University laboratories and small robotics firms need a right hand to put on the end of their robot arm, or to use standing on a bench, for work on gripping everyday objects. They ask for a dexterous robotic hand of human proportions, with a moving wrist and a forearm. Its fingers should spread, and its thumb should oppose them. Each is ordered singly, and its owner has to move it between arm and bench and repair it with ordinary hand tools.

It works indoors and dry, in any attitude, often holding one object for minutes. If the supply fails, the object must not drop. A stop within reach on the hand itself must halt all motion without cutting communication.

The maker is a small robotics workshop with machining, printing, electronics and assembly benches. Its usual suppliers do sheet metal, castings, mouldings, springs, circuit boards, plating and painting.

| Need | Target or limit |
|---|---|
| Yearly volume | 50 |
| Payload | 1 kg, shared by the five fingertips |
| Robot interface | ISO 9409-1-50-4-M6: four M6 on a 50 mm circle, 31.5 mm recess, 6 mm dowel |
| Wrist centre to middle fingertip | at most 210 mm |
| Palm width without thumb | at most 95 mm |
| Mounting face to fingertip | at most 400 mm |
| Forearm without supply connector | within a 100 mm circle |
| Mass without bench stand | at most 1.5 kg |
| Bench stand | at most 210 mm across; must not tip with the payload |
| Wrist travel | at least 20° each way on two axes, also together |
| Wrist speed, one axis | at least 90°/s |
| Open hand to fully bent digits | at most 2 s |
| Outward spread, index and little finger | at least 15° |
| Thumb | meets each finger pad to pad |
| Supply and control | 24 V DC, 200 W; CAN |

---

**What 1 kg does to a hand**

Each fingertip carries 0.2 kg, or 1.96 N. With the hand straight and level, the five tips lie on average 142 mm from the wrist. The payload therefore asks 9.81 × 0.142 = 1.39 N·m there. I allow 255 g for the hand itself, centred 75 mm out, which adds 0.19 N·m. Both wrist axes must therefore move 1.58 N·m.

At the root of a long finger the need is 1.96 × 85 = 167 N·mm.

**Where the drives go, and how many**

| Choice | Alternative at the brief's limits | Chosen |
|---|---|---|
| Place of the digit drives | In the palm: 286 g of servos about 60 mm out raise the wrist load to 1.75 N·m, and the worst load on one rod from an estimated 95 to 105 N | In the forearm, pulling cords |
| Drives per digit | One per joint: 15 bending cords and 4 others; the wrist's 7.8 mm passage takes ten 2 mm sheaths | One bending cord per digit, nine cords in all |
| Wrist | One actuator per axis: a 20 mm lever, about the longest for 90°/s, puts 1,580 / 20 = 79 N on its rod | Two actuators share both axes: with the hand straight, 46 N each in pitch and 61 N in yaw |

This gives 21 joints on nine drives. Five servos bend the digits, one swings the thumb, one spreads the fingers, and two actuators work the wrist.

**A wrist with a hole through it**

An open cross turns on four hardened 4 mm pins. The sheaths pass through its centre, so wrist motion hardly changes their length. Two push rods act 17.3 mm in front of the pitch axis and 13 mm to either side of the yaw axis. Moving together they pitch the hand; moving opposite they yaw it.

Travel is ±25° in pitch and ±27° in yaw. Between opposite corners a rod moves about 26 mm, hence the 30 mm stroke. A pitch stall of 240 N puts 120 N on each pin, or 120 / (4 × 3.45) = 8.7 MPa in its bronze bush.

**One cord, three joints**

Each digit cord is 0.6 mm UHMWPE. It runs over steel rollers and pulls on a pin in the middle segment. The root spring is the softer against the cord, so the digit first swings straight and then curls. A crossed steel link bends the end joint with the middle one. Pads thus meet flat in a pinch, and a grasp wraps round its object.

The cord needs 21.3 mm of the servo's 30 mm stroke. Part of the rest takes up bedding-in.

**Force on every axis**

Drives can run at 0.6 of their peak. Each wrist axis is taken with the other one straight. Sheath friction leaves 0.8 of a servo's pull.

| Axis | Needed | Peak | Running |
|---|---|---|---|
| Pitch, worst end | 1.58 N·m | 2 × 120 × 13.8 mm = 3.3 | 2.0 |
| Yaw, worst end | 1.58 N·m | 120 × 23.2 mm = 2.8 | 1.67 |
| Long finger root | 0.17 N·m | 80 × 0.8 × 6.9 − 13 = 429 N·mm | 0.26 |
| Thumb root | 0.17 N·m | 80 × 0.8 × 7.3 − 13 = 454 N·mm | 0.27 |
| Thumb opposition | 0.19 N·m | 80 × 0.8 × 0.9 × 10.5 = 605 N·mm | 0.36 |
| Spread, one loaded finger | 11 N at the cam | 50 × 0.8 × 0.75 = 30 N | 18 N |

**Spreading fingers and swinging the thumb**

Index, ring and little finger turn on 5 mm pins in the palm frame. Their tails run in slanted slots of one sliding cam: 6 mm of travel spreads index and little finger 20° and the ring finger 10°. The middle finger's tail is pinned. Two cords move the cam, one each way.

The thumb's swivel turns 67° between two 4 × 9 × 4 ball bearings, driven by two cords on a drum of 10.5 mm radius.

**A forearm built round a spine**

A 6 mm aluminium spine carries the wrist, the deck that takes the sheaths' thrust, and the wrist actuators. The servos stand on the drive plate. Five of them at 11.4 mm pitch take 56.4 mm, inside an 82 mm cover.

Hand and payload bend the spine's foot with about 3.6 N·m. On the spine's thickness alone, its screws would have a 3 mm lever and pull about 1,200 N together. Two braces deepen the foot to 17 mm and bring this to about 260 N.

**Pieces for fifty a year**

| Pieces | Material | Process and what it asks |
|---|---|---|
| Spine, braces, deck, wrist fork, cross, heel block, palm frame, thumb supports | 6061-T6 | Milled; plates and blocks with reamed seats |
| Stand, foot flange, drive plate, clevises | 6061-T6 | Turned, then drilled or milled |
| Covers, shells, digit segments, knuckle mounts, thumb swivel, board carrier, sheath guide, idler post | PA12 | Powder printed, without tooling; pin holes finished by cutter, thin recess lips cut back |
| Fingertips | NBR | Moulded; tapered socket |
| Bushes, sheaves | Phosphor bronze | Turned |
| Cord rollers, swivel pins, cord post, sheave sleeve | Stainless 303 | Turned |
| Links, tabs | Stainless 301, 0.91 mm | Laser-cut; link eyes reamed |
| Adjusters, cord eyes, ferrules; spread cam | Brass C360 | Turned; cam milled |
| Wrist liner | Acetal | Turned |
| Springs | Spring steel | Wound |
| Boards | FR4 | Etched, reflowed |

Bought parts include the servos, actuators, rod ends, ball bearings, needle rollers for the hinge pins, screws, socket and stop button.

**Leads and heat**

No lead crosses the wrist; all electrics stay in the forearm. A four-pole M12 socket brings 24 V and CAN. Five converters feed seven 8 V and two 12 V drives at 2 A each: 7 × 16 + 2 × 24 = 160 W, or 178 W from the supply at 90 % efficiency. The stop button shuts the converters down while the logic stays on. A thermistor does the same at 90 °C. The covers have vents in front and louvres behind the power board.

**Building and mending it**

1. Build the fingers, closing the halves of each first segment last over their pins.
2. Fit fingers, cam and thumb to the palm frame, then join hand, cross and fork.
3. Screw spine and opposition servo to the drive plate; add deck, hand, wrist actuators and the remaining servos.
4. Bolt the foot flange to arm or stand, drop the drive plate into it and fix it with four M3 screws.
5. Add the boards, thread and tension the cords, calibrate, and close shells and covers.

To change mounts, the forearm covers and those four screws come off, then the flange's four M6 screws. The cords stay set.

**Checked against the brief**

The model that follows doesn't yet have the changes named below. All of them hold up its release.

| Target | Verdict |
|---|---|
| 50 a year | Met: moulds only for the fingertips |
| 1 kg on five tips | Missed under an oblique load: each wrist axis alone runs at 1.67 N·m or more against an estimated 1.58, but an oblique load asks 1,580 × √(1/34.6² + 1/26²) = 76 N of one rod, and an estimated 95 N in the corners, against 72 N running and 120 N peak. The wrist actuators need 110 N running, so 110 / 0.6 = 183 N peak, at the same speed; the 15 N to spare are for the gaiter's drag and my estimates, and cost length, mass and current. At the start of a curl I estimate 1.9 to 2.1 N running per pad against 1.96 N, which may fall short: the digit servos' force or the cords' lever about the middle hinges must grow, and then be tested |
| ISO interface | Met: four M6 on a 50 mm circle, a 31.46 mm spigot for the 31.5 mm recess, a 6 mm dowel |
| Reach 210 mm | Met: 187 |
| Palm 95 mm | Met: 82 |
| Height 400 mm | 358 as drawn; the stronger actuators and their brakes may lengthen the forearm by at most 42 mm, to be checked once they are chosen |
| Forearm 100 mm | Met: about 84, at the socket's seat |
| Mass 1.5 kg | About 1.23 kg by estimate (2.1 kg with stand), which leaves 0.27 kg for the changes to wrist and forearm; to be weighed with them |
| Stand | Met: 183 mm. With the wrist fully tilted and the index finger spread and part bent, its tip is about 157 mm out, 66 mm past the edge; 1 kg there gives 66 kg·mm against the stand's own 0.87 × 91.5 = 80 |
| Wrist travel | ±25° and ±27°, together, without the gaiter; to be tested with it |
| Wrist speed | 32 / 19.7 mm gives 93°/s at the longest lever, in pitch at full yaw; to be measured with the stronger actuators and the gaiter |
| Closing in 2 s | Met: 21.3 / 13 = 1.6 s at the servo's stated speed; to be checked again if the servos or the cords' lever change |
| Spread 15° | Met: 20° |
| Thumb to each finger | Missed: about 4 mm short of the little finger. The thumb must swing further across the palm, on a drum that wraps more cord; how far has to be worked out for all four pinches |
| Supply, CAN | CAN met. Supply not shown yet: with the stronger wrist actuators, all drives at peak would take (112 + 48 × 183 / 120) / 0.9 = 206 W, so the controller must hold drives and brakes together to 175 W, which is 175 / 0.9 = 194 W from the supply. The 90 % is assumed: the converters' efficiency has to be measured, and the limit set by it. All drives running at 0.6 of their peak take about 0.6 × 185 = 111 W, which leaves 64 W for the brakes and for any stronger digit servos. The 12 V converter must grow with the actuators |
| Object held without power | Lead screws hold the cords; to be tested, also over minutes, since UHMWPE creeps |
| Repair with hand tools | Not shown for pressed and glued bushes, pins and bearings: which of them must come as ready-built spares has to be worked out, and a change of cord tried |
| Stop | Missed at full load: the button on the front cover cuts the drives' power, but a wrist rod then holds an estimated 60 N against up to 95 N, and may creep. It needs the brake named below, and a test with it. CAN stays on |

I accept these weak spots, except where a change is named:

- A two-finger pinch holds only about 0.6 kg, with no reserve. Its gripping line lies an estimated 25 to 37° off the pads' normals, and rubber with a friction of 0.8 slips at 39°.
- Without power, the wrist may creep under full load: at an estimated 60 N per actuator it holds 1.56 N·m sideways, and less against an oblique load. Each wrist actuator needs a brake that closes without current and holds at least 110 N, at a cost in length and mass.
- Even within the controller's 175 W, all nine drives near their peak would overheat the converters, so that load is for moments only. How long has to be measured, and the controller must end it in time.
- The finger springs have little fatigue reserve; their life in cycles has to be worked out before release.
- Fingertips shake about 1 mm sideways.
- The open wrist can nip a user's finger. A flexible gaiter must close the gap, ribbed so that a finger can't press it in, and with a seam that opens before the covers come off; its drag on the wrist has to be tested.
- A held grip is opened under power only; there is no hand release. The digit cords need one, to free a caught finger; its place, and a guard against knocks that would drop the object, have to be worked out.
- The end hinges' pins are set in epoxy, so a worn end joint is replaced with its segments, not taken apart.

design.py (build123d, millimetres) builds the pieces and their assembly, and ends with product, the parts list, where each made piece names the folder of its shop programs. Its other words: bodies: what moves as one, the first standing still; joins: how the copies of a body hold; joints: a tree, each at 0 in the pose drawn; stops: copies that meet at the end of a range; loops: pins that close a linkage; couples: gears, screws, belts and cables; springs: their two ends; cables: drawn only; order: each copy with the way it comes from, and how far; show: about six seconds of the product at work; yearly: how many are made in a year; spec: the ratings, loads, sizes and flows of such a product; drives: what moves each axis; tools: tool points with their payload. Part 1 of 4:

FILE: design.py
"""Tendon-driven right hand with a two-axis wrist and a vented forearm, on its display base."""
import math
from collections import defaultdict
from functools import cache

from build123d import *


X, Y, Z = Vector(1, 0, 0), Vector(0, 1, 0), Vector(0, 0, 1)
CUT, KEEP = Mode.SUBTRACT, Mode.INTERSECT
SIDES = (-1, 1)
LEAD_IN = 0.3
PITCH = {1.6: 0.35, 2: 0.4, 2.5: 0.45, 3: 0.5, 4: 0.7, 6: 1.0}
CLEAR = {2: 2.4, 2.5: 2.9, 3: 3.4, 6: 6.6}
TAPPING_PILOT, TAPPING_CLEAR, TAPPING_HEAD = 1.7, 2.4, 4.6

# Base and foot flange, from the floor. They meet in an ISO 9409-1-50-4-M6 face: the base is the robot's half, the flange the tool's
BASE_H, BASE_TOP_R, BASE_FOOT_R = 20, 78.5, 91.5
BASE_RECESS_R, BASE_RECESS_H, BASE_RIM_H = 58, 13, 4
BASE_HOLE_R, BASE_HOLE_D, BASE_HOLE_DEPTH = 66.5, 11, 9
ISO_R, ISO_PILOT_D, ISO_PILOT_H, ISO_DOWEL = 25, 31.5, 2.5, (0, 25)
RING_R, RING_TOP = 40, 25
REGISTER_R, REGISTER_TOP = 38.8, 27
STAGE_R, STAGE_TOP, STAGE_SCREW_R, STAGE_SCREW_ANGLE, STAGE_DOWEL = 34.5, 30, 30, 65, (0, -18.2)  # the drive plate
STAGE_SEAT = STAGE_TOP - 1.5  # where its screws bear

# Forearm covers. Rows: z, left, right, front, back, fullness in front and behind, palm hollow
WALL = 1.8
FOREARM_ROWS = [(24, -41, 41, -41, 41, 2, 2, 0), (69, -39, 39, -37.5, 37.5, 2.15, 2.1, 0), (111, -35.5, 35.5, -31.5, 33.3, 2.3, 2.2, 0),
                (149, -31.5, 31.5, -26.5, 28.5, 2.7, 2.3, 0), (175, -28.5, 28.5, -24.5, 24.5, 3, 2.4, 0), (189, -27.5, 27.5, -24, 23.5, 3, 2.4, 0)]
COVER_SEAM, COVER_STEP_Y, COVER_STEP_Z, SEAM_GAP = -1.5, -8.5, 168, 0.3
FRONT_TOP, FRONT_EAR_TOP, REAR_TOP = 174.5, 177, 187
VENT_COUNT, VENT_PITCH, VENT_TOP, VENT_X, VENT_LENGTH, VENT_WIDTH, VENT_LEAN = 6, 18.5, 143, 13.6, 23, 3.6, 31
LOUVRE_ROWS, LOUVRE_PITCH, LOUVRE_TOP, LOUVRE_X, LOUVRE_LENGTH, LOUVRE_WIDTH = 7, 8, 108, 11, 15, 2.4  # behind the power board
FRONT_SCREWS, COVER_PINHOLE, PINHOLE_D = [(25.7, 159), (35, 52)], (-3, 136), 1.2
REAR_SCREWS = [(5.7, 150.5), (35, 41)]
COVER_LIP_Y, COVER_LIP_W = 11, 4.4  # a side screw's recess has its outer lip cut back to here, where it is still 0.8 thick
BUTTON_Z, BUTTON_ANGLE, BUTTON_FACE, BUTTON_PANEL = 37, 49.5, 40, 2
BUTTON_SCOOP = [(-1, 5.2), (-1, -5.2), (3.5, -4.4, 6), (16, 5.2, 0.8)]
BUTTON_THREAD, BUTTON_BODY, BUTTON_TAGS = 8, 14.5, 18.5  # so far the switch reaches behind its seat
SOCKET_Z, SOCKET_FACE, SOCKET_PANEL = 39, 41, 3.5

# Spine, drives and boards
SPINE_FRONT, SPINE_BACK, SPINE_TOP = -4.5, 1.5, 175
SPINE_FOOT_SCREWS, SPINE_DOWEL_X = (-22, 0, 22), 11
BRACE_X, BRACE_T, BRACE_TOE, BRACE_FOOT_Y, BRACE_SCREWS = 28, 6, -15.5, -12.3, (43, 57)
SERVO_PITCH, SERVO_Y, SERVO_OUTLET = 11.4, 7, 7
SERVO_XS = [k * SERVO_PITCH for k in (1, 2, -1, -2, 0)]  # index, middle, ring, little, thumb
SPREAD_SERVO_Y, OPPOSITION_SERVO_Y = -26.4, -10
LONG_SERVO, SHORT_SERVO = (79.5, 48, 30), (56, 34, 10)  # case, its wide part, stroke
TRUNNION_X, TRUNNION_Z, TRUNNION_DEPTH = 5.4, 5, 2.5  # a servo's case has an M1.6 hole in each side
ACTUATOR_X, ACTUATOR_Y, ACTUATOR_LENGTH, ACTUATOR_STROKE, ACTUATOR_SCREWS = 15.7, -14.5, 84, 30, (15, 52)
ACTUATOR_Z = 42  # the actuators hang on the spine, and the stop switch lies under the right one
DECK_Z, DECK_TOP, DECK_BACK, DECK_SCREW_X = 147, 154, 15, 17.1
TAB_REACH, IDLER_D, IDLER_Z, IDLER_ANGLE = 3.6, 6.4, 116, 24  # the way of the cord that draws the thumb back
SPREAD_TAB_REACH, SPREAD_ADJUSTER, CLOSING_ADJUSTER = 6, (-2, -20.2), (-5.2, -15.2)  # the ways of the two cords that spread and close the fingers
ADJUSTER_SEAT, ADJUSTER_HEAD, ADJUSTER_FLOOR, CORD_EYE_H = 160, 3.5, 0.5, 6
ADJUSTER_SPRING_D, ADJUSTER_WIRE, ADJUSTER_COILS, ADJUSTER_SPRING_FREE = 5.3, 0.5, 4, 9.5
CARRIER_BACK, CARRIER_FEET, CARRIER_FOOT_H = 17.7, [(-6, 21.5), (6, 21.5)], 3.6
BOARD_T = 1.6
SUPPLY_NOTCH = 5  # lifts the supply's plug, so that its wires have room to bend
POWER_Z, POWER_OUTLINE = 46, [(-27, 0, 1), (-5.2, 0), (-5.2, SUPPLY_NOTCH, 1), (5.2, SUPPLY_NOTCH, 1), (5.2, 0), (27, 0, 1), (27, 30, 3), (21, 70, 2), (-21, 70, 2), (-27, 30, 3)]
POWER_HOLES, SUPPLY_PEG = [(-23.5, 13.5), (23.5, 13.5), (-18, 66.5), (18, 66.5)], (0, SUPPLY_NOTCH + 4.7)
POWER_PLUGS = {"middle": (-21, 0), "index": (-11.5, 0), "supply": (0, SUPPLY_NOTCH), "ring": (11.5, 0), "little": (21, 0), "opposition": (-7, 19.5), "thumb": (-7, 26), "spread": (-7, 32.5),
               "right": (7, 19.5), "left": (7, 26), "stop": (7, 32.5), "link": (0, 65.5)}
CONTROL_PLUGS = {"link": (0, 3.8), "CAN": (12.6, 12)}
CONTROL_Z, CONTROL_OUTLINE = 118, [(-17, 0, 2), (17, 0, 2), (17, 27, 2), (-17, 27, 2)]
CONTROL_HOLES = [(-13.8, 3.2), (13.8, 3.2), (-13.8, 23.8), (13.8, 23.8)]

# Wrist, from its centre
WRIST_Z, POSE_PITCH, POSE_YAW, PITCH_RANGE, YAW_RANGE = 191, -4, 5, 25, 27
CROSS_HALF, CROSS_H, CROSS_BORE = 9.3, 7, 9.5
CHEEK_IN, CHEEK_OUT, CHEEK_R = 9.8, 12.8, 5
FORK_FRONT, FORK_BOTTOM, FORK_BRIDGE, FORK_SCREW, FORK_DOWEL, LOCATING_D = -9, -26, -11.5, (9, -22.8), (9, -18.7), 2.5
EYE_X, EYE_Y, EYE_Z, EYE_SPLAY = 13, -17.3, 4.5, 15
EYE_R, EYE_WIDTH, EYE_SHANK, BALL_R, UPPER_BALL_W, LOWER_BALL_W = 6.5, 4, 24, 4.5, 10, 6
LINK_LENGTH, LINK_NUT_H, LOWER_EYE_R, CLEVIS_R, CLEVIS_PIN, CLEVIS_DROP, CLEVIS_FLOOR = 40, 1.5, 6, 5.75, 12, 13.5, 3
HEEL_FRONT, HEEL_BACK, HEEL_LEG, HEEL_SCREW, HEEL_DOWEL = -13.3, -7, (6.5, 17, 11, 18.7), (9.6, 14.8), (14.4, 14.8)

# Palm, from the wrist's centre
PALM_ROWS = [(-4, -23, 22, -15.8, 15.5, 4, 5, 0), (2, -28.5, 28.5, -16, 16.5, 4, 5, 0), (9, -32.5, 32.5, -16.5, 17, 4, 6, 0.5), (18, -35.5, 34, -17, 17, 4, 6, 1.5),
             (34, -39, 35.5, -17, 17, 4, 6, 2.5), (53, -41, 37.5, -15.5, 17, 4, 5.5, 2), (70, -42, 39.5, -14, 17, 4.5, 5.5, 0.5), (86, -42, 40, -13.5, 17, 5, 5.5, 0), (98, -41.5, 39.5, -13, 17, 5, 5.5, 0)]
PALM_SEAM, HOLLOW_X, HOLLOW_WIDTH = 2, -3, 13
KNUCKLE_EDGE = [(-50, 66.5), (-34, 74.5, 8), (-21.2, 74.5, 5), (-20, 84.5, 2.2), (-1, 84.5, 4.5), (1, 95, 3), (19, 95, 3.5), (22, 90, 2.5), (32.5, 90, 8), (50, 80.5)]
PALM_EDGE = [(-50, 71.5), (-36.5, 71.3, 12), (-30, 73.6, 12), (-21, 74.6, 5.5), (-19.8, 85.7, 2.6), (-13.2, 82.7, 8), (-1.2, 84.2, 5), (0.8, 96.2, 3.2), (10.2, 94.2, 14), (18.6, 96.2, 3), (22.6, 89.8, 3), (30, 88.6, 12),
             (36, 86.9, 5), (50, 82)]  # the palm shell's edge dips in front of each lug
THUMB_NOTCH = [(50, 74.7), (32.3, 74.7, 1), (23, 63, 30), (10.5, 42, 15), (5, 36.3, 0.6), (12, 27.5, 5), (15.5, 23.3, 3), (27, 18, 10), (50, 14)]
SCALLOP_R, HEEL_LIP_Y, HEEL_WINDOW, HEEL_RIB = 8.3, -10.5, (-1.7, 1.7, -0.3, 3.3, 0.8), (-2.7, 2.7, -2, 8.4, 1.2)
PALM_PINHOLE, BACK_RIB_X, BACK_RIB_Z, BACK_RIB_T, BACK_RIB_H = (-2.5, 13.5), 28, 59.5, 1.5, 1.3  # the rib lies inside the back shell, behind the thumb's notch
HEEL_CORNER = [(20, -3), (20, 1.5), (23.2, 1.5, 1.5), (24.8, 8, 10), (31, 15), (50, 15), (50, -3)]  # trimmed away, so that the heel clears the rear cover's edge
WRIST_VEE, BACK_VEE_AT, BACK_VEE_TILT = [(50, -20), (50, 25), (0, -3.5, 12)], (5, 0), 30  # the V rises toward the back
SHELL_SCREWS = [(-38.2, 65.5, -6.5), (36.5, 78.3, -6.5), (-21.7, 20.5, -8)]  # x, z and the y of the head's seat
SHELL_LIP_W = 3.2  # the two recesses at the palm's edges are open outward
BACK_SCREWS, BACK_SCREW_SEAT, THENAR_SCREW = [(-12, 22), (-19, 58), (20, 68)], 3.3, (20, 16.2)
FRAME_BOSS_Y, FRAME_BOSS_D, TAIL_BOSS_D, SHEAVE_BOSS_D = 6.5, 9.2, 5.6, 6
GUIDE_Z, GUIDE_TOP, GUIDE_SCREWS = 27, 33.5, [(-17, 30.2), (-0.7, 30.2)]
CAM_FRONT, CAM_BACK, CAM_STROKE, CAM_SCREWS, CAM_PLAY = 6.85, 9.75, 6, [(1.5, 46), (1.5, 74)], 0.04
CAM_POST, CAM_CORD_Y, CAM_SHEAVE_Z = (-4.8, 43), 5.1, 49  # one cord pulls the cam's post down; the other comes over a sheave and pulls it up

# Digits. Each hinge is a tongue in a fork; it bends toward -y about its x axis
KNUCKLE_PITCH, KNUCKLE_LEAN = 20.4, -5
FINGERS = {"index": (1.5, 97, 20), "middle": (0.5, 102, 0), "ring": (-0.5, 91.5, -10), "little": (-1.5, 81.5, -20)}  # pitches from the middle, height, spread
SWIVEL_DROP, MOUNT_BACK, MOUNT_FRONT, BARREL_D = 14, 6.4, -8.2, 8
SWIVEL_D, SWIVEL_SEAT, SWIVEL_FIT, SWIVEL_PLAY, COLLAR_D, COLLAR_H = 5, 6.5, 0.03, 0.05, 7, 0.5
CLIP_GROOVE_D, CLIP_D, CLIP_T, CLIP_LAND = 3.2, 7, 0.6, 1  # DIN 6799 3.2
TAIL_LENGTH, TAIL_W, TAIL_FRONT = 15, 6, -2.5
TONGUE_W, FORK_W, TONGUE_ROOM, SPRING_SLOT, ROOT_R = 7.8, 8.2, 0.4, 4.9, 7
LUG_FRONT, LUG_TOP, LUG_FOOT_W, LUG_FOOT_SPAN = -12, 2.6, 10.8, (4.2, 7.2)
KNUCKLE_ROLLERS, THUMB_ROLLER, ROLLER_D, ROLLER_W = [(-9.4, -5.7), (-6.4, -1.7)], (-8.5, -3.5), 4.4, 2.3
ROLLER_GROOVE_D, ROLLER_GROOVE_W, ROLLER_BORE, GUIDE_Y, GUIDE_POCKET_D, GUIDE_POCKET_W = 3.6, 0.8, 1.6, -2, 1.7, 11
SEGMENT_SCREW_SEAT = -3.8
HINGE_PIN_D, HINGE_PIN, SHORT_PIN, ANCHOR_PIN, BUSH_SEAT = 2.5, 13.8, 11.8, 11.8, 4.5  # DIN 5402-3 needle rollers, which are never longer than this
PIN_END_PLAY = 0.6  # of such a pin between the floors of its two blind holes
TAIL_PIN = 12  # ISO 2338
GUIDE_PIN, TONGUE_PIN, LINK_PIN = 9.8, 7.8, 7.8  # needle rollers too: hard under the cord rollers, and flush in a tongue, clear of the fork
GUIDE_PIN_D, GUIDE_PIN_BORE = 1.5, 1.55
LINK_T, LINK_X, LINK_W, LINK_EYE, LINK_PIN_D = 0.91, 1.85, 2.6, 4, 2
LINK_ANCHOR, LINK_KNEES = (4.4, 3.3), ((5, 1.9), (3.4, -0.7))  # its pin, at (y, z) from the middle hinge; from each eye, and aside, so far the link bows round the bushes
COIL_X, COIL_R, COIL_WIRE, COIL_TURNS, COIL_GAP, COIL_LEG, COIL_PRELOAD = -0.55, 2.9, 0.5, 6, 0.02, 10.5, 80  # middle and end hinge: 8 N mm open, 16 shut
LEG_KNEE, LEG_KNEE_R, LEG_CRANK = 2.5, 2, 10  # their moving leg is cranked inward, so that it bears well away from the link's slot
ROOT_COIL_TURNS, ROOT_COIL_PRELOAD = 8, 170  # knuckle and thumb root: 13 N mm open, 20 shut
LEG_SEAT = COIL_R + COIL_WIRE / 2
COIL_ROOM = LEG_SEAT + 0.4
CORD_D, SHEATH_D, CORD_HOLE, SHEATH_SOCKET, KNOT_HOLE, KNOT_POCKET = 0.6, 2.0, 1.4, 2.4, 1, 2.8
CORD_LEVEL = (ROLLER_GROOVE_D + CORD_D) / 2  # from a roller's axis
FERRULE_D, FERRULE_H, FERRULE_FLOOR, FERRULE_BORE, FERRULE_SOCKET = 3, 4, 1, 2.1, 3.3
# lengths of the three segments; radii of the two outer hinges; width and depth at root, middle hinge and end hinge; end of the cord slot; collar; how far the cheeks draw in
KINDS = {"Finger": dict(lengths=(40, 22, 23), radii=(7.2, 6.5), sections=((16.5, 15), (15.4, 14), (13.6, 12.6)), slot=17, collar=3.2, taper=2.4),
         "Little": dict(lengths=(30, 18, 24), radii=(7.2, 6.5), sections=((16.5, 15), (15.4, 14), (13.6, 12.6)), slot=15.5, collar=1.2, taper=2),
         "Thumb": dict(lengths=(28, 28, 31), radii=(8.2, 7.6), sections=((17.5, 15), (18.2, 16), (16.8, 14.8)), slot=10.5, collar=1.2, taper=0.8)}
# One cord closes a digit, and its springs set the order: 2 to 3 N swing the straight digit about its root, to its stop or onto the work, and only from 4 N on does it curl.
# So the pads meet flat in a pinch, and a grasp wraps round what it holds. A crossed link bends the end hinge with the middle one.
# Full bend of each hinge; height of the cord's roller in the first segment; the pin that the cord pulls, at (y, z) from the middle hinge, and the link's crank pin, from the end hinge;
# the cord's travel for a full bend of root and middle hinge, and its least lever about each
WORKS = {"Finger": dict(bends=(90, 90, 90), guide=15, eye=(-4.6, 3.5), crank=(-4.7, 1.6), pulls=(13.1, 8.2), levers=(6.9, 4)),
         "Little": dict(bends=(90, 90, 90), guide=15, eye=(-4.6, 3.5), crank=(-4.7, 1.1), pulls=(13.1, 8.1), levers=(6.9, 3.6)),
         "Thumb": dict(bends=(75, 90, 80), guide=14, eye=(-5.2, 3.5), crank=(-5.5, 1.2), pulls=(12.5, 8.8), levers=(7.3, 3.9))}
CAP_SHAPE = [(0, 1), (0.13, 0.995), (0.26, 0.985), (0.39, 0.97), (0.52, 0.94), (0.64, 0.9), (0.75, 0.84), (0.85, 0.75), (0.93, 0.62), (0.98, 0.44), (1, 0.24)]  # height and size, as shares
CAP_LEAN, PAD_FLAT = 1.5, (0.2, 1)  # so far the flat of the pad lies behind the front of the cap's rim, at the rim and at the top

# Thumb root, in the palm's frame
THUMB_ROOT, THUMB_AZIMUTH, THUMB_DROOP, THUMB_ROLL = (24.5, -19, 35.5), 37, 16.5, 34
SWIVEL_AT, SWIVEL_Z, SWIVEL_TOP, SWIVEL_R, OPPOSITION = (20, -3), 25, 50, 4.5, (-45, 22)
SUPPORT_T, SUPPORT_R, SUPPORT_SCREW_X = 6, 6.5, 3.3
DRUM_Z, DRUM_R, DRUM_TANGENT = 47.4, 10.5, 115  # the cords' centre, and where they leave the drum

WRIST = Pos(0, 0, WRIST_Z)
CROSS = WRIST * Rot(X=POSE_PITCH)
HAND = CROSS * Rot(Y=POSE_YAW)
THUMB_IN_SWIVEL = Pos(Vector(THUMB_ROOT) - Vector(SWIVEL_AT)) * Rot(Z=90 - THUMB_AZIMUTH) * Rot(X=90 + THUMB_DROOP) * Rot(Z=180 + THUMB_ROLL)
SWIVEL = HAND * Pos(*SWIVEL_AT)


# ---------------------------------------------------------------- features

def toward(point, way):
    """A place at point whose z axis runs along way."""
    return Plane(origin=point, z_dir=way).location


def spot(place, *point):
    return (place * Pos(*point)).position


def way_of(place, way):
    return spot(place, *way) - place.position


def polar(radius, angle):
    return radius * math.cos(math.radians(angle)), radius * math.sin(math.radians(angle))


def both_sides(half):
    """A symmetric outline from its right half, given from the bottom up."""
    return [*half, *[(-p[0], *p[1:]) for p in half[::-1] if p[0]]]


def outline(corners):
    """A sketch from corners (u, v) or (u, v, radius)."""
    with BuildSketch() as sketch:
        with BuildLine():
            Polyline(*[c[:2] for c in corners], close=True)
        make_face()
        for u, v, radius in (c for c in corners if len(c) > 2):
            fillet(sketch.vertices().sort_by_distance((u, v, 0))[0], radius)
    return sketch.sketch


def prism(shape, axis, start, end, mode=Mode.ADD):
    """Extrudes an outline in (y, z), (x, z) or (x, y) along the third axis."""
    plane = {"x": Plane.YZ.offset(start), "y": Plane.XZ.offset(-end), "z": Plane.XY.offset(start)}[axis]
    extrude(plane * (outline(shape) if isinstance(shape, list) else shape), amount=end - start, dir=plane.z_dir, mode=mode)


def slot(a, b, width):
    with BuildSketch() as sketch:
        SlotCenterPoint(((a[0] + b[0]) / 2, (a[1] + b[1]) / 2), b, width)
    return sketch.sketch


def rectangle(u0, u1, v0, v1, radius):
    return [(u0, v0, radius), (u1, v0, radius), (u1, v1, radius), (u0, v1, radius)]


def block(x0, x1, y0, y1, z0, z1, mode=Mode.ADD):
    with Locations((min(x0, x1), y0, z0)):
        Box(abs(x1 - x0), y1 - y0, z1 - z0, align=Align.MIN, mode=mode)


def boss(d, start, way, length, mode=Mode.ADD):
    with Locations(toward(start, way)):
        Cylinder(d / 2, length, align=(Align.CENTER, Align.CENTER, Align.MIN), mode=mode)


def bore(d, start, way, length):
    boss(d, start, way, length, CUT)


def turned(profile, place=Location(), mode=Mode.ADD):
    """Revolves corners (radius, z) about the z axis of place."""
    revolve(place * (Plane.XZ * outline(profile)), Axis(place.position, way_of(place, Z)), mode=mode)


def hole(at, along, d, depth, **more):
    return dict(at=tuple(at), along=tuple(along), d=d, depth=depth, **more)


def tapped(at, along, size, depth, through=False):
    core = round(size - PITCH[size], 2)
    return hole(at, along, core, depth + 4 * PITCH[size], tap=size, tap_depth=depth + 2 * PITCH[size] * through)


def reamed(at, along, size, depth, **more):
    return hole(at, along, round(size - 0.2, 1), depth + 1, ream=size, **more)


def drill(holes):
    """Cuts holes as drill, tap, reamer and countersink leave them."""
    for h in holes:
        r, size, depth = h["d"] / 2, h.get("tap", h.get("ream", h["d"])) / 2, h["depth"]
        wide = h.get("tap_depth", depth - 0.5)
        mouth = [(h["countersink"] / 2, 0), (size, h["countersink"] / 2 - size)] if "countersink" in h else [(size, 0)]
        step = [(size, wide), (r, wide)] if size > r else []
        turned([(0, 0), *mouth, *step, (r, depth), (0, depth + (0 if h.get("flat") else 0.6 * r))], toward(h["at"], h["along"]), CUT)


def section(z, left, right, front, back, full_front, full_back, hollow, widest):
    """A closed curve round a cover; fullness 2 is an ellipse, 6 nearly a rectangle."""
    points = []
    for k in range(48):
        c, s = polar(1, 90 + k * 7.5)
        full = full_back if s > 0 else full_front
        r = (abs(c) ** full + abs(s) ** full) ** (-1 / full)
        x = (left + right) / 2 + (right - left) / 2 * r * c
        depth = back - widest if s > 0 else widest - front - hollow * math.exp(-((x - HOLLOW_X) / HOLLOW_WIDTH) ** 2)
        points.append(Vector(x, widest + depth * r * s, z))
    return Wire([Edge.make_spline(points, periodic=True, parameters=list(range(49)))])


def between(rows, z):
    """The row at height z, on curves through the given rows that never overshoot them."""
    rates = [[(v - u) / (b[0] - a[0]) for u, v in zip(a, b)] for a, b in zip(rows, rows[1:])]
    slopes = [rates[0], *([2 * p * q / (p + q) if p * q > 0 else 0 for p, q in zip(a, b)] for a, b in zip(rates, rates[1:])), rates[-1]]
    k = min(sum(row[0] <= z for row in rows), len(rows) - 1) - 1
    h = rows[k + 1][0] - rows[k][0]
    t = (z - rows[k][0]) / h
    return [(1 + 2 * t) * (1 - t) ** 2 * a + t * (1 - t) ** 2 * h * p + t * t * (3 - 2 * t) * b + t * t * (t - 1) * h * q for a, b, p, q in zip(rows[k], rows[k + 1], slopes[k], slopes[k + 1])]


@cache
def skin(limb, inset=0.0):
    """The smooth body of forearm or palm, inset from its outside."""
    rows, widest, count = {"forearm": (FOREARM_ROWS, 0, 8), "palm": (PALM_ROWS, PALM_SEAM, 14)}[limb]
    even = [between(rows, rows[0][0] + (rows[-1][0] - rows[0][0]) * k / (count - 1)) for k in range(count)]
    return Solid.make_loft([section(z, left + inset, right - inset, front + inset, back - inset, *rest, widest) for z, left, right, front, back, *rest in even])


def rounded_section(z, width, depth, y=0):
    with BuildSketch(Plane.XY.offset(z)) as sketch:
        with Locations((0, y)):
            RectangleRounded(width, depth, 0.38 * min(width, depth))
    return sketch.sketch


# ---------------------------------------------------------------- base and forearm

ISO_BOLTS = [polar(ISO_R, 45 + 90 * k) for k in range(4)]
BASE_BOLTS = [polar(BASE_HOLE_R, 45 + 90 * k) for k in range(4)]
BASE_PROFILE = [(0, BASE_RECESS_H), (BASE_RECESS_R, BASE_RECESS_H, 2), (BASE_RECESS_R, 0), (BASE_FOOT_R, 0), (BASE_FOOT_R, BASE_RIM_H), (BASE_TOP_R, BASE_H),
                (ISO_PILOT_D / 2 + 0.6, BASE_H), (ISO_PILOT_D / 2, BASE_H - 0.6), (ISO_PILOT_D / 2, BASE_H - ISO_PILOT_H - 0.5), (0, BASE_H - ISO_PILOT_H - 0.5)]
BASE_HOLES = [*[hole((*p, BASE_H), -Z, CLEAR[6], BASE_H + 0.5) for p in BASE_BOLTS],
              *[hole((*p, BASE_H), -Z, BASE_HOLE_D, BASE_HOLE_DEPTH, flat=True) for p in BASE_BOLTS],
              *[tapped((*p, BASE_H), -Z, 6, BASE_H - BASE_RECESS_H, through=True) for p in ISO_BOLTS],
              reamed((*ISO_DOWEL, BASE_H), -Z, 6.03, BASE_H - BASE_RECESS_H, countersink=6.6)]


def make_base():
    with BuildPart() as base:
        turned(BASE_PROFILE)
        drill(BASE_HOLES)
    return base.part


FLANGE_T, STAGE_T, SPIGOT_R = RING_TOP - BASE_H, STAGE_TOP - RING_TOP, ISO_PILOT_D / 2 - 0.02
STAGE_SCREWS = [polar(STAGE_SCREW_R, half + s * STAGE_SCREW_ANGLE) for half in (0, 180) for s in SIDES]
FLANGE_UNDERSIDE = [(SPIGOT_R - 0.5, BASE_H - ISO_PILOT_H), (SPIGOT_R, BASE_H - ISO_PILOT_H + 0.5), (SPIGOT_R, BASE_H), (RING_R, BASE_H)]
FLANGE_REGISTER = [(REGISTER_R - 0.5, REGISTER_TOP), (REGISTER_R, REGISTER_TOP - 0.5), (REGISTER_R, RING_TOP), (RING_R, RING_TOP)]
FLANGE_PROFILE = [(0, BASE_H - ISO_PILOT_H), *FLANGE_UNDERSIDE, *FLANGE_REGISTER[::-1], (STAGE_R + 0.53, REGISTER_TOP), (STAGE_R + 0.03, REGISTER_TOP - 0.5), (STAGE_R + 0.03, RING_TOP), (0, RING_TOP)]
FLANGE_HOLES = [*[hole((*p, RING_TOP), -Z, CLEAR[6], FLANGE_T + 0.5) for p in ISO_BOLTS],
                *[tapped((*p, RING_TOP), -Z, 3, FLANGE_T, through=True) for p in STAGE_SCREWS],
                reamed((*ISO_DOWEL, RING_TOP), -Z, 5.98, FLANGE_T, countersink=6.6), reamed((*STAGE_DOWEL, RING_TOP), -Z, 2.98, FLANGE_T, countersink=3.5)]


def make_foot_flange():
    """Is bolted to the robot or the base first; the forearm then drops into its recess."""
    with BuildPart() as flange:
        turned(FLANGE_PROFILE)
        drill(FLANGE_HOLES)
    return flange.part


SPINE_MIDDLE = (SPINE_FRONT + SPINE_BACK) / 2
SPINE_FEET, SPINE_DOWELS, BRACE_FEET = [(x, SPINE_MIDDLE) for x in SPINE_FOOT_SCREWS], [(s * SPINE_DOWEL_X, SPINE_MIDDLE) for s in SIDES], [(s * BRACE_X, BRACE_FOOT_Y) for s in SIDES]
SERVO_FEET = [*[(x, SERVO_Y) for x in SERVO_XS], (0, SPREAD_SERVO_Y), (0, OPPOSITION_SERVO_Y)]
M3_SINK, SUNK = 6.8, 0.04  # a countersink, and how far its screw lies below the face
STAGE_PROFILE = [(0, RING_TOP), (STAGE_R - 0.6, RING_TOP), (STAGE_R, RING_TOP + 0.6), (STAGE_R, STAGE_TOP - LEAD_IN), (STAGE_R - LEAD_IN, STAGE_TOP), (0, STAGE_TOP)]
STAGE_LOWER_HOLES = [*[hole((*p, RING_TOP), Z, CLEAR[3], STAGE_T + 0.5, countersink=M3_SINK) for p in SERVO_FEET + SPINE_FEET + BRACE_FEET],
                     *[hole((*p, RING_TOP), Z, 11.5, STAGE_T + 0.5, flat=True) for p in ISO_BOLTS],  # room for the heads of the flange's screws
                     reamed((*STAGE_DOWEL, RING_TOP), Z, 3.03, STAGE_T, countersink=3.6)]
STAGE_UPPER_HOLES = [*[hole((*p, STAGE_TOP), -Z, 6, STAGE_TOP - STAGE_SEAT, flat=True) for p in STAGE_SCREWS], *[hole((*p, STAGE_TOP), -Z, CLEAR[3], STAGE_T + 0.5) for p in STAGE_SCREWS],
                     *[tapped((*p, STAGE_TOP), -Z, 3, STAGE_T, through=True) for p in CARRIER_FEET], *[reamed((*p, STAGE_TOP), -Z, 2.98, STAGE_T, countersink=3.5) for p in SPINE_DOWELS]]


def make_drive_plate():
    """Spine, braces and servos stand on it."""
    with BuildPart() as plate:
        turned(STAGE_PROFILE)
        drill(STAGE_LOWER_HOLES + STAGE_UPPER_HOLES)
    return plate.part


# The spine carries drives, covers and wrist
SPINE_T = SPINE_BACK - SPINE_FRONT
SPINE_OUTLINE = both_sides([(28, STAGE_TOP, 1), (28, 37, 3.5), (38, 37, 2), (37.5, 57, 2), (26, 69, 8), (26, 148, 8), (28.4, 154, 3), (27.8, 162.5, 2), (14, SPINE_TOP, 3), (5, SPINE_TOP, 1), (5, DECK_Z - 4, 3.5)])
SPINE_WINDOWS = [rectangle(-19, 19, 64, 87, 5), rectangle(-19, 19, 101, 137, 5)]
DECK_SCREW_Z = DECK_TOP - 3
SPINE_SUNK_SCREWS = {"actuator": [(s * ACTUATOR_X, ACTUATOR_Z + z) for s in SIDES for z in ACTUATOR_SCREWS], "brace": [(s * BRACE_X, z) for s in SIDES for z in BRACE_SCREWS]}
SPINE_FACE_HOLES = [*[tapped((s * x, SPINE_BACK, z), -Y, 2.5, SPINE_T, through=True) for s in SIDES for x, z in (*FRONT_SCREWS, REAR_SCREWS[1])],
                    *[hole((s * x, SPINE_BACK, z), -Y, CLEAR[3], SPINE_T + 0.5) for s in SIDES for x, z in ((DECK_SCREW_X, DECK_SCREW_Z), (FORK_SCREW[0], WRIST_Z + FORK_SCREW[1]))],
                    *[hole((x, SPINE_BACK, z), -Y, CLEAR[3], SPINE_T + 0.5, countersink=M3_SINK) for points in SPINE_SUNK_SCREWS.values() for x, z in points],
                    *[reamed((s * FORK_DOWEL[0], SPINE_BACK, WRIST_Z + FORK_DOWEL[1]), -Y, LOCATING_D - 0.02, SPINE_T, countersink=2.9) for s in SIDES]]
SPINE_EDGE_HOLES = [*[tapped((*p, STAGE_TOP), Z, 3, 8) for p in SPINE_FEET], *[reamed((*p, STAGE_TOP), Z, 3.03, 4, countersink=3.6) for p in SPINE_DOWELS]]


def make_spine():
    with BuildPart() as spine:
        prism(SPINE_OUTLINE, "y", SPINE_FRONT, SPINE_BACK)
        for window in SPINE_WINDOWS:
            prism(window, "y", SPINE_FRONT, SPINE_BACK, CUT)
        drill(SPINE_FACE_HOLES + SPINE_EDGE_HOLES)
    return spine.part


BRACE_OUTLINE = [(BRACE_TOE, STAGE_TOP), (-9.2, STAGE_TOP), (-9.2, 37, 1.7), (SPINE_FRONT, 37), (SPINE_FRONT, 61), (BRACE_TOE, 61, 2)]  # an actuator's lead passes its notch
BRACE_HOLES = [tapped((0, BRACE_FOOT_Y, STAGE_TOP), Z, 3, 7.8), *[tapped((0, SPINE_FRONT, z), -Y, 3, 6.8) for z in BRACE_SCREWS]]


def make_spine_brace():
    """Gives the spine's foot a depth of 17 against the forearm's bending."""
    with BuildPart() as brace:
        prism(BRACE_OUTLINE, "x", -BRACE_T / 2, BRACE_T / 2)
        drill(BRACE_HOLES)
    return brace.part


IDLER = Pos(0, OPPOSITION_SERVO_Y, 0) * Rot(Z=IDLER_ANGLE)
IDLER_Y, IDLER_SCREW_Y = -TAB_REACH - IDLER_D / 2, -5
RETURN_X, RETURN_Y, _ = spot(IDLER, 0, -TAB_REACH - IDLER_D, 0)
ADJUSTERS = {**{name: (x, SERVO_Y) for name, x in zip([*FINGERS, "thumb"], SERVO_XS)}, "spread": SPREAD_ADJUSTER, "closing": CLOSING_ADJUSTER, "opposition": (0, OPPOSITION_SERVO_Y), "return": (RETURN_X, RETURN_Y)}
DECK_OUTLINE = both_sides([(7.6, -23.5, 3), (9, -14, 3), (3.2, -7, 3), (3.2, SPINE_BACK, 1.7), (26.5, SPINE_BACK, 1), (26.5, 11, 3), (14, DECK_BACK, 5)])
DECK_FACE_HOLES = [*[tapped((*p, DECK_TOP), -Z, 4, DECK_TOP - DECK_Z, through=True) for p in ADJUSTERS.values()],
                   hole(spot(IDLER, 0, IDLER_SCREW_Y, DECK_TOP), -Z, TAPPING_CLEAR, DECK_TOP - DECK_Z + 0.5)]
DECK_EDGE_HOLES = [*[tapped((s * DECK_SCREW_X, SPINE_BACK, DECK_SCREW_Z), Y, 3, 7) for s in SIDES],
                   *[tapped((s * REAR_SCREWS[0][0], DECK_BACK, REAR_SCREWS[0][1]), -Y, 2.5, 6.5) for s in SIDES]]


def make_anchor_deck():
    """Takes the pull of the nine cords: each sheath ends in an adjuster here."""
    with BuildPart() as deck:
        prism(DECK_OUTLINE, "z", DECK_Z, DECK_TOP)
        drill(DECK_FACE_HOLES + DECK_EDGE_HOLES)
    return deck.part


ADJUSTER_LENGTH, ADJUSTER_R, THREAD_RELIEF = 13, 2.75, 1.1
ADJUSTER_PROFILE = [(CORD_HOLE / 2, -ADJUSTER_LENGTH), (1.55, -ADJUSTER_LENGTH), (2, 0.45 - ADJUSTER_LENGTH), (2, -THREAD_RELIEF), (1.55, -THREAD_RELIEF), (1.55, 0), (ADJUSTER_R, 0),
                    (ADJUSTER_R, ADJUSTER_HEAD - LEAD_IN), (ADJUSTER_R - LEAD_IN, ADJUSTER_HEAD), (SHEATH_SOCKET / 2, ADJUSTER_HEAD), (SHEATH_SOCKET / 2, ADJUSTER_FLOOR), (CORD_HOLE / 2, ADJUSTER_FLOOR - 0.3)]


def make_adjuster():
    """Hollow M4 barrel, turned by its knurled head, that moves a sheath 2.3 in or 2.5 out; the spring under the head keeps it set."""
    with BuildPart() as adjuster:
        turned(ADJUSTER_PROFILE)
    return adjuster.part


CORD_EYE_R, CORD_EYE_SHANK = 2.5, 4.5
CORD_EYE_PROFILE = [(0, -CORD_EYE_SHANK), (1.15, -CORD_EYE_SHANK), (1.5, 0.35 - CORD_EYE_SHANK), (1.5, -THREAD_RELIEF), (1.15, -THREAD_RELIEF), (1.15, 0), (CORD_EYE_R, 0),
                    (CORD_EYE_R, CORD_EYE_H - 0.8), (CORD_EYE_R - 0.8, CORD_EYE_H), (0, CORD_EYE_H)]
CORD_EYE_HOLES = [hole((-CORD_EYE_R, 0, CORD_EYE_H / 2 - 0.3), X, KNOT_POCKET, 5.5), hole((0, 0, CORD_EYE_H), -Z, KNOT_HOLE, 2.4, countersink=1.6)]


def make_cord_eye():
    """Screws into a servo's rod, by a tommy bar in its cross hole. The cord runs straight in from the top, to a double stopper knot with a melted end in that hole."""
    with BuildPart() as eye:
        turned(CORD_EYE_PROFILE)
        drill(CORD_EYE_HOLES)
    return eye.part


def tab_holes(reach):
    return [((0, 0), 3.2), ((0, -reach), KNOT_HOLE)]


def tab_outline(reach):
    with BuildSketch() as sketch:
        Circle(3)
        add(slot((0, 0), (0, -reach), 3.4 if reach == TAB_REACH else 4.4))
    return sketch.sketch


def tab(reach):
    """Clamped under a servo's eye; it pulls a second cord when the rod runs out."""
    with BuildPart() as part:
        prism(tab_outline(reach), "z", 0, LINK_T)
        for p, d in tab_holes(reach):
            bore(d, (*p, 0), Z, LINK_T)
    return part.part


def make_cord_tab(): return tab(TAB_REACH)
def make_spread_tab(): return tab(SPREAD_TAB_REACH)


SHEAVE_D, SHEAVE_BORE, SPREAD_SHEAVE_BORE = IDLER_D + 0.8, 2.05, 4.1
POST_SIDE = [(IDLER_Y - 2.6, IDLER_Z - 2.8, 2), (IDLER_Y + 2.6, IDLER_Z - 2.8, 2), (IDLER_Y + 2.6, IDLER_Z + 2), (IDLER_Y + 1.1, IDLER_Z + 5), (IDLER_Y + 1.1, DECK_Z - 9),
             (-3, DECK_Z - 7.5), (-3, DECK_Z), (IDLER_Y - 0.9, DECK_Z), (IDLER_Y - 0.9, DECK_Z - 3), (IDLER_Y - 2.6, DECK_Z - 5)]
POST_HOLES = [reamed((-TONGUE_W / 2, IDLER_Y, IDLER_Z), X, LINK_PIN_D + 0.03, TONGUE_W, countersink=2.4)]


def make_idler_post():
    """Stands down from the deck, and carries the sheave that turns that cord back up."""
    with BuildPart() as post:
        prism(POST_SIDE, "x", -TONGUE_W / 2, TONGUE_W / 2)
        block(-ROLLER_W / 2 - 0.2, ROLLER_W / 2 + 0.2, -12, 0, IDLER_Z - 5, IDLER_Z + SHEAVE_D / 2 + 0.5, CUT)
        bore(TAPPING_PILOT, (0, IDLER_SCREW_Y, DECK_Z), -Z, 6.8)
        drill(POST_HOLES)
    return post.part


def roller(outside, groove, inside):
    with BuildPart() as part:
        turned([(inside / 2, -ROLLER_W / 2), (outside / 2, -ROLLER_W / 2), (outside / 2, ROLLER_W / 2), (inside / 2, ROLLER_W / 2)])
        turned(rectangle(groove / 2, outside, -ROLLER_GROOVE_W / 2, ROLLER_GROOVE_W / 2, 0.05), mode=CUT)
    return part.part


def make_idler_sheave(): return roller(SHEAVE_D, IDLER_D - CORD_D, SHEAVE_BORE)
def make_spread_sheave(): return roller(SHEAVE_D, IDLER_D - CORD_D, SPREAD_SHEAVE_BORE)


SLEEVE_R, SLEEVE_BORE, SLEEVE_FLANGE_R, SLEEVE_SEAT, SLEEVE_LENGTH = 3.98 / 2, 1.7, 2.75, ROLLER_W + 0.2, ROLLER_W + 0.7
SLEEVE_OUTSIDE = [(SLEEVE_R - 0.2, 0), (SLEEVE_R, 0.2), (SLEEVE_R, SLEEVE_SEAT), (SLEEVE_FLANGE_R, SLEEVE_SEAT), (SLEEVE_FLANGE_R, SLEEVE_LENGTH)]


def make_sheave_sleeve():
    """Screwed to the side of the spread servo's foot: the axle of the sheave that turns the closing cord back up."""
    with BuildPart() as sleeve:
        turned([(SLEEVE_BORE / 2, 0), *SLEEVE_OUTSIDE, (SLEEVE_BORE / 2, SLEEVE_LENGTH)])
    return sleeve.part


BOARD_SCREWS = [*[(x, POWER_Z + z) for x, z in POWER_HOLES], *[(x, CONTROL_Z + z) for x, z in CONTROL_HOLES]]
CARRIER_OUTLINE = both_sides([(19, STAGE_TOP), (19, 42), (27, 50), (27, 76, 3), (21, 116), (17.5, 124), (17.5, 145), (10, DECK_TOP, 2)])
CARRIER_WINDOWS = [rectangle(-14.5, 14.5, STAGE_TOP + CARRIER_FOOT_H + 1, 42, 1), rectangle(-25, 25, 49.5, 56, 1), rectangle(-20, 20, 55, 98, 2), rectangle(-14, 14, 97, 110, 2), rectangle(-10, 10, 119, 143, 3)]
COMB_Z, COMB_TOP, COMB_HALF, COMB_ROOT, COMB_TIP, TOOTH_W = 100, 104, 20, 12.7, 5, 2.5
M2_INSERT_BORE = 2.95
SOCKET_BODY, SADDLE_Y = 9, SOCKET_FACE - 6.2


def make_board_carrier():
    """A ladder behind the servo row: its teeth steady the servos' noses, its back carries both boards, and its foot a saddle for the supply's socket."""
    with BuildPart() as carrier:
        prism(CARRIER_OUTLINE, "y", DECK_BACK, CARRIER_BACK)
        for window in CARRIER_WINDOWS:
            prism(window, "y", DECK_BACK, CARRIER_BACK, CUT)
        prism(rectangle(-10, 10, DECK_BACK + 0.5, 25, 2), "z", STAGE_TOP, STAGE_TOP + CARRIER_FOOT_H)
        block(-5, 5, 24, SADDLE_Y, STAGE_TOP, STAGE_TOP + CARRIER_FOOT_H)
        prism(rectangle(-6.5, 6.5, STAGE_TOP, SOCKET_Z + 6.5, 3), "y", SADDLE_Y - 2.5, SADDLE_Y)
        bore(SOCKET_BODY + 0.3, (0, SADDLE_Y, SOCKET_Z), -Y, 2.5)
        block(-COMB_HALF, COMB_HALF, COMB_ROOT, DECK_BACK + 0.5, COMB_Z, COMB_TOP)
        for k in (-1.5, -0.5, 0.5, 1.5):
            block(k * SERVO_PITCH - TOOTH_W / 2, k * SERVO_PITCH + TOOTH_W / 2, COMB_TIP, DECK_BACK, COMB_Z, COMB_TOP)
        for p in CARRIER_FEET:
            bore(CLEAR[3], (*p, STAGE_TOP), Z, CARRIER_FOOT_H)
        for x, z in BOARD_SCREWS:
            bore(M2_INSERT_BORE, (x, DECK_BACK, z), Y, 3)
        for s in SIDES:
            bore(CLEAR[2.5], (s * REAR_SCREWS[0][0], DECK_BACK, REAR_SCREWS[0][1]), Y, 3)
    return carrier.part


def board(corners, holes, pegs=()):
    with BuildPart() as pcb:
        prism(corners, "z", 0, BOARD_T)
        for d, points in ((2.2, holes), (3, pegs)):
            for p in points:
                bore(d, (*p, 0), Z, BOARD_T)
    return pcb.part


def make_power_board():
    return board(POWER_OUTLINE, POWER_HOLES, [SUPPLY_PEG])


def make_control_board():
    return board(CONTROL_OUTLINE, CONTROL_HOLES)


BUTTON = Rot(Z=BUTTON_ANGLE) * Pos(0, -BUTTON_FACE, BUTTON_Z) * Rot(X=90)
SOCKET = Pos(0, SOCKET_FACE, SOCKET_Z) * Rot(X=-90)
COVER_BOSS, COVER_BOSS_D, COVER_RECESS_D = 4.5, 7.3, 5.3


def cover_posts(screws, seat, way):
    """Posts from the cover's wall to the face at y = seat that its screws draw it against."""
    with BuildPart() as posts:
        for s in SIDES:
            for x, z in screws:
                boss(COVER_BOSS_D, (s * x, seat, z), way, 45)
        add(skin("forearm", WALL / 2), mode=KEEP)
    return posts.part


def cover_recesses(screws, seat, way):
    for s in SIDES:
        for x, z in screws:
            bore(CLEAR[2.5], (s * x, seat, z), way, COVER_BOSS)
            bore(COVER_RECESS_D, Vector(s * x, seat, z) + way * COVER_BOSS, way, 45)


def blunt_lip(x, y, z, width):
    """Takes the feather edge off a screw's recess that leaves the skin at a flat angle, from y outward."""
    prism(rectangle(*sorted((y, y + math.copysign(20, y))), z - width / 2, z + width / 2, 0.45 * width), "x", *sorted((x, x + math.copysign(10, x))), CUT)


def button_scoop():
    """The shallow tear-drop that the button lies in."""
    with BuildPart() as scoop:
        extrude(BUTTON * outline(BUTTON_SCOOP), amount=6, both=True)
        add(skin("forearm", 0.5), mode=CUT)
    return scoop.part

def make_front_cover():
    seam, step = COVER_SEAM - SEAM_GAP / 2, COVER_STEP_Y - SEAM_GAP / 2
    with BuildPart() as cover:
        add(skin("forearm"))
        add(skin("forearm", WALL), mode=CUT)
        prism([(-50, RING_TOP), (seam, RING_TOP), (seam, COVER_STEP_Z - SEAM_GAP), (step, COVER_STEP_Z - SEAM_GAP, 1), (step, FRONT_EAR_TOP), (-50, FRONT_EAR_TOP)], "x", -50, 50, KEEP)
        prism(both_sides([(20.5, FRONT_TOP, 4), (24, FRONT_EAR_TOP + 1)]), "y", -50, 0, CUT)
        add(cover_posts(FRONT_SCREWS, SPINE_FRONT, -Y))
        cover_recesses(FRONT_SCREWS, SPINE_FRONT, -Y)
        for s in SIDES:
            for x, z in FRONT_SCREWS:
                blunt_lip(s * x, -COVER_LIP_Y, z, COVER_LIP_W)
        with BuildSketch(Plane.XZ) as vents:
            for s in SIDES:
                with Locations(*[(s * VENT_X, VENT_TOP - k * VENT_PITCH) for k in range(VENT_COUNT)]):
                    SlotOverall(VENT_LENGTH, VENT_WIDTH, rotation=90 + s * VENT_LEAN)
        extrude(vents.sketch, amount=50, mode=CUT)
        bore(PINHOLE_D, (COVER_PINHOLE[0], 0, COVER_PINHOLE[1]), -Y, 50)
        add(button_scoop(), mode=CUT)
        turned([(0, -BUTTON_PANEL), (6.5, -BUTTON_PANEL), (6.5, -0.4), (0, -0.4)], BUTTON)
        turned([(0, -4), (4.1, -4), (4.1, 0), (5.6, 0), (5.6, 3), (0, 3)], BUTTON, CUT)
    return cover.part


def make_rear_cover():
    seam, step = COVER_SEAM + SEAM_GAP / 2, COVER_STEP_Y + SEAM_GAP / 2
    with BuildPart() as cover:
        add(skin("forearm"))
        add(skin("forearm", WALL), mode=CUT)
        prism([(seam, RING_TOP), (50, RING_TOP), (50, REAR_TOP), (step, REAR_TOP, 3.5), (step, COVER_STEP_Z, 1), (seam, COVER_STEP_Z)], "x", -50, 50, KEEP)
        for screws, seat in ((REAR_SCREWS[:1], CARRIER_BACK), (REAR_SCREWS[1:], SPINE_BACK)):
            add(cover_posts(screws, seat, Y))
            cover_recesses(screws, seat, Y)
        for s in SIDES:
            blunt_lip(s * REAR_SCREWS[1][0], COVER_LIP_Y, REAR_SCREWS[1][1], COVER_LIP_W)
        with BuildSketch(Plane.XZ) as louvres:
            with Locations(*[(s * LOUVRE_X, LOUVRE_TOP - k * LOUVRE_PITCH) for s in SIDES for k in range(LOUVRE_ROWS)]):
                SlotOverall(LOUVRE_LENGTH, LOUVRE_WIDTH)
        extrude(louvres.sketch, amount=-50, mode=CUT)
        turned([(6.1, -SOCKET_PANEL), (9, -SOCKET_PANEL), (9, 0), (6.1, 0)], SOCKET)
        turned([(0, -8), (8.4, -8), (8.4, -SOCKET_PANEL), (6.1, -SOCKET_PANEL), (6.1, 2), (0, 2)], SOCKET, CUT)
    return cover.part


# ---------------------------------------------------------------- wrist

WRIST_SEAT, WRIST_PIN_D, WRIST_PIN, CLEVIS_BORE = 6, 4, 8, 2.98


def lobe(corners, radius):
    """An outline with a round end about the origin."""
    with BuildSketch() as sketch:
        add(outline(corners))
        Circle(radius)
    return sketch.sketch


# The cheeks' throat takes the heel block at full pitch and yaw together. The fork shows only its bridge between the push rods
FORK_SIDE = [(FORK_FRONT, FORK_BOTTOM), (SPINE_FRONT, FORK_BOTTOM), (SPINE_FRONT, -14.2, 1.7), (2.5, -14.2, 3), polar(CHEEK_R, -10), (0, 0), polar(CHEEK_R, 192), (-3.2, -8.6, 2), (-7.6, -11), (FORK_FRONT, -16.5)]
FORK_GAP, FORK_ARCH = rectangle(-CHEEK_IN, CHEEK_IN, FORK_BRIDGE, 20, 2.5), rectangle(-5, 5, -40, -15.5, 2.5)
SEAT_MOUTH = WRIST_SEAT + 2 * LEAD_IN
FORK_SEATS = [reamed((CHEEK_OUT, 0, 0), -X, WRIST_SEAT, 2 * CHEEK_OUT, countersink=SEAT_MOUTH), hole((-CHEEK_OUT, 0, 0), X, WRIST_SEAT, 1, countersink=SEAT_MOUTH)]
FORK_HOLES = [*[tapped((s * FORK_SCREW[0], SPINE_FRONT, FORK_SCREW[1]), -Y, 3, SPINE_FRONT - FORK_FRONT, through=True) for s in SIDES],
              *[reamed((s * FORK_DOWEL[0], SPINE_FRONT, FORK_DOWEL[1]), -Y, LOCATING_D + 0.03, SPINE_FRONT - FORK_FRONT, countersink=3) for s in SIDES]]


def make_wrist_fork():
    """Carries the pitch axis; the sheaths pass behind its bridge and through its arch."""
    with BuildPart() as fork:
        prism(lobe(FORK_SIDE, CHEEK_R), "x", -CHEEK_OUT, CHEEK_OUT)
        prism(FORK_GAP, "y", -20, 20, CUT)
        prism(FORK_ARCH, "y", -20, 20, CUT)
        block(-CHEEK_IN, CHEEK_IN, SPINE_FRONT, 20, FORK_BOTTOM, 0, CUT)
        drill(FORK_SEATS + FORK_HOLES)
    return fork.part


CROSS_OUTLINE = both_sides([(3.2, -CROSS_HALF), (CROSS_HALF, -3.2), (CROSS_HALF, 3.2), (3.2, CROSS_HALF)])
CROSS_PASSAGE = [reamed((0, 0, CROSS_H / 2), -Z, CROSS_BORE, CROSS_H, countersink=CROSS_BORE + 2 * LEAD_IN)]
CROSS_HOLES = [reamed(way * CROSS_HALF, -way, WRIST_PIN_D - 0.02, 5.5, countersink=4.5) for way in (X, Y, -X, -Y)]


def make_wrist_cross():
    with BuildPart() as cross:
        prism(CROSS_OUTLINE, "z", -CROSS_H / 2, CROSS_H / 2)
        drill(CROSS_PASSAGE + CROSS_HOLES)
    return cross.part


LINER_R, LINER_BORE, LINER_FLARE, LINER_COLLAR_R, LINER_TOP = CROSS_BORE / 2 + 0.04, 7.8, 0.45, 5.4, CROSS_H / 2 + 0.8
LINER_OUTSIDE = [(LINER_R - LEAD_IN, -CROSS_H / 2), (LINER_R, LEAD_IN - CROSS_H / 2), (LINER_R, CROSS_H / 2), (LINER_COLLAR_R, CROSS_H / 2), (LINER_COLLAR_R, LINER_TOP)]
LINER_PROFILE = [(LINER_BORE / 2 + LINER_FLARE, -CROSS_H / 2), *LINER_OUTSIDE, (LINER_BORE / 2 + LINER_FLARE, LINER_TOP), (LINER_BORE / 2, LINER_TOP - LINER_FLARE), (LINER_BORE / 2, LINER_FLARE - CROSS_H / 2)]


def make_wrist_liner():
    """Keeps the sheaths from chafing in the cross. Once it is pushed out, the four wrist pins can be driven on into the passage, and the wrist comes apart."""
    with BuildPart() as liner:
        turned(LINER_PROFILE)
    return liner.part


def bush(outside, inside, low, high):
    r = outside / 2
    with BuildPart() as part:
        turned([(inside / 2, low), (r - LEAD_IN, low), (r, low + LEAD_IN), (r, high - LEAD_IN), (r - LEAD_IN, high), (inside / 2, high)])
    return part.part


WRIST_BUSH = (WRIST_SEAT + 0.03, WRIST_PIN_D + 0.03, CROSS_HALF + 0.05, CHEEK_OUT)  # outside, bore, and its ends


def make_wrist_bearing():
    """A plain bush, pressed into a cheek; its inner end guides the cross."""
    return bush(*WRIST_BUSH)


EYE_WAYS = {s: Vector(*polar(1, -90 + s * EYE_SPLAY), 0) for s in SIDES}
EYE_CENTRES = {s: Vector(s * EYE_X, EYE_Y, EYE_Z) for s in SIDES}
EYE_SEATS = {s: EYE_CENTRES[s] - EYE_WAYS[s] * (UPPER_BALL_W / 2) for s in SIDES}
HEEL_OUTLINE = both_sides([polar(CHEEK_R, -35), (7.9, 1.3, 2.5), (16, 1.3, 1.5), (HEEL_LEG[1], HEEL_LEG[2]), (HEEL_LEG[1], HEEL_LEG[3], 1.5)])
HEEL_LEGS = [rectangle(s * HEEL_LEG[0], s * HEEL_LEG[1], *HEEL_LEG[2:], 1.5) for s in SIDES]
HEEL_RELIEF_D = 14
HEEL_SEAT = [reamed((0, -CHEEK_IN, 0), -Y, WRIST_SEAT, -HEEL_FRONT - CHEEK_IN, countersink=SEAT_MOUTH)]
HEEL_LEG_HOLES = [*[tapped((s * HEEL_SCREW[0], CHEEK_IN, HEEL_SCREW[1]), -Y, 3, 8) for s in SIDES], *[reamed((s * HEEL_DOWEL[0], CHEEK_IN, HEEL_DOWEL[1]), -Y, LOCATING_D - 0.02, 5.5, countersink=2.9) for s in SIDES]]
HEEL_EYE_HOLES = [tapped(EYE_SEATS[s], -EYE_WAYS[s], 3, 6.4, through=True) for s in SIDES]


def make_heel_block():
    """Front half of the yaw fork, with the splayed seats of the two rod eyes."""
    with BuildPart() as heel:
        prism(lobe(HEEL_OUTLINE, CHEEK_R), "y", HEEL_FRONT, HEEL_BACK)
        for leg in HEEL_LEGS:
            prism(leg, "y", HEEL_BACK, CHEEK_IN)
        bore(HEEL_RELIEF_D, (0, -CHEEK_IN, 0), Y, 5)
        for s in SIDES:
            bore(40, EYE_SEATS[s], EYE_WAYS[s], 5)
        drill(HEEL_SEAT + HEEL_LEG_HOLES + HEEL_EYE_HOLES)
    return heel.part


CLEVIS_TOP, CLEVIS_PILOT, CLEVIS_GAP, ROD_SOCKET_R = 4.5, 1.5, LOWER_BALL_W + 0.1, 8.05 / 2
CLEVIS_FOOT = -CLEVIS_DROP - CLEVIS_PILOT
CLEVIS_PROFILE = [(CLEAR[3] / 2, -CLEVIS_DROP), (ROD_SOCKET_R, -CLEVIS_DROP), (ROD_SOCKET_R, CLEVIS_FOOT + LEAD_IN), (ROD_SOCKET_R + LEAD_IN, CLEVIS_FOOT), (CLEVIS_R, CLEVIS_FOOT),
                  (CLEVIS_R, CLEVIS_TOP - 1), (CLEVIS_R - 1, CLEVIS_TOP), (CLEAR[3] / 2, CLEVIS_TOP)]
CLEVIS_HOLES = [reamed((0, -CLEVIS_R, 0), Y, CLEVIS_BORE, 2 * CLEVIS_R)]


def make_clevis():
    with BuildPart() as clevis:
        turned(CLEVIS_PROFILE)
        block(-10, 10, -CLEVIS_GAP / 2, CLEVIS_GAP / 2, CLEVIS_FLOOR - CLEVIS_DROP, 10, CUT)
        drill(CLEVIS_HOLES)
    return clevis.part


# ---------------------------------------------------------------- palm

KNUCKLES = {name: (k * KNUCKLE_PITCH, z) for name, (k, z, _) in FINGERS.items()}
SWIVELS = {name: (x, z - SWIVEL_DROP) for name, (x, z) in KNUCKLES.items()}
SHOULDER_D, SHOULDER_LENGTH, SHOULDER_HEAD = 3.98, 3, 1.5
CAM_SHEAVE = (CAM_POST[0] - IDLER_D / 2, CAM_SHEAVE_Z)
FIXED_TAIL = (SWIVELS["middle"][0], SWIVELS["middle"][1] - TAIL_LENGTH)
SUPPORT_ZS = (SWIVEL_Z - SUPPORT_T / 2, SWIVEL_TOP + SUPPORT_T / 2)
SUPPORT_SCREWS = [(SWIVEL_AT[0] + s * SUPPORT_SCREW_X, z) for z in SUPPORT_ZS for s in SIDES]
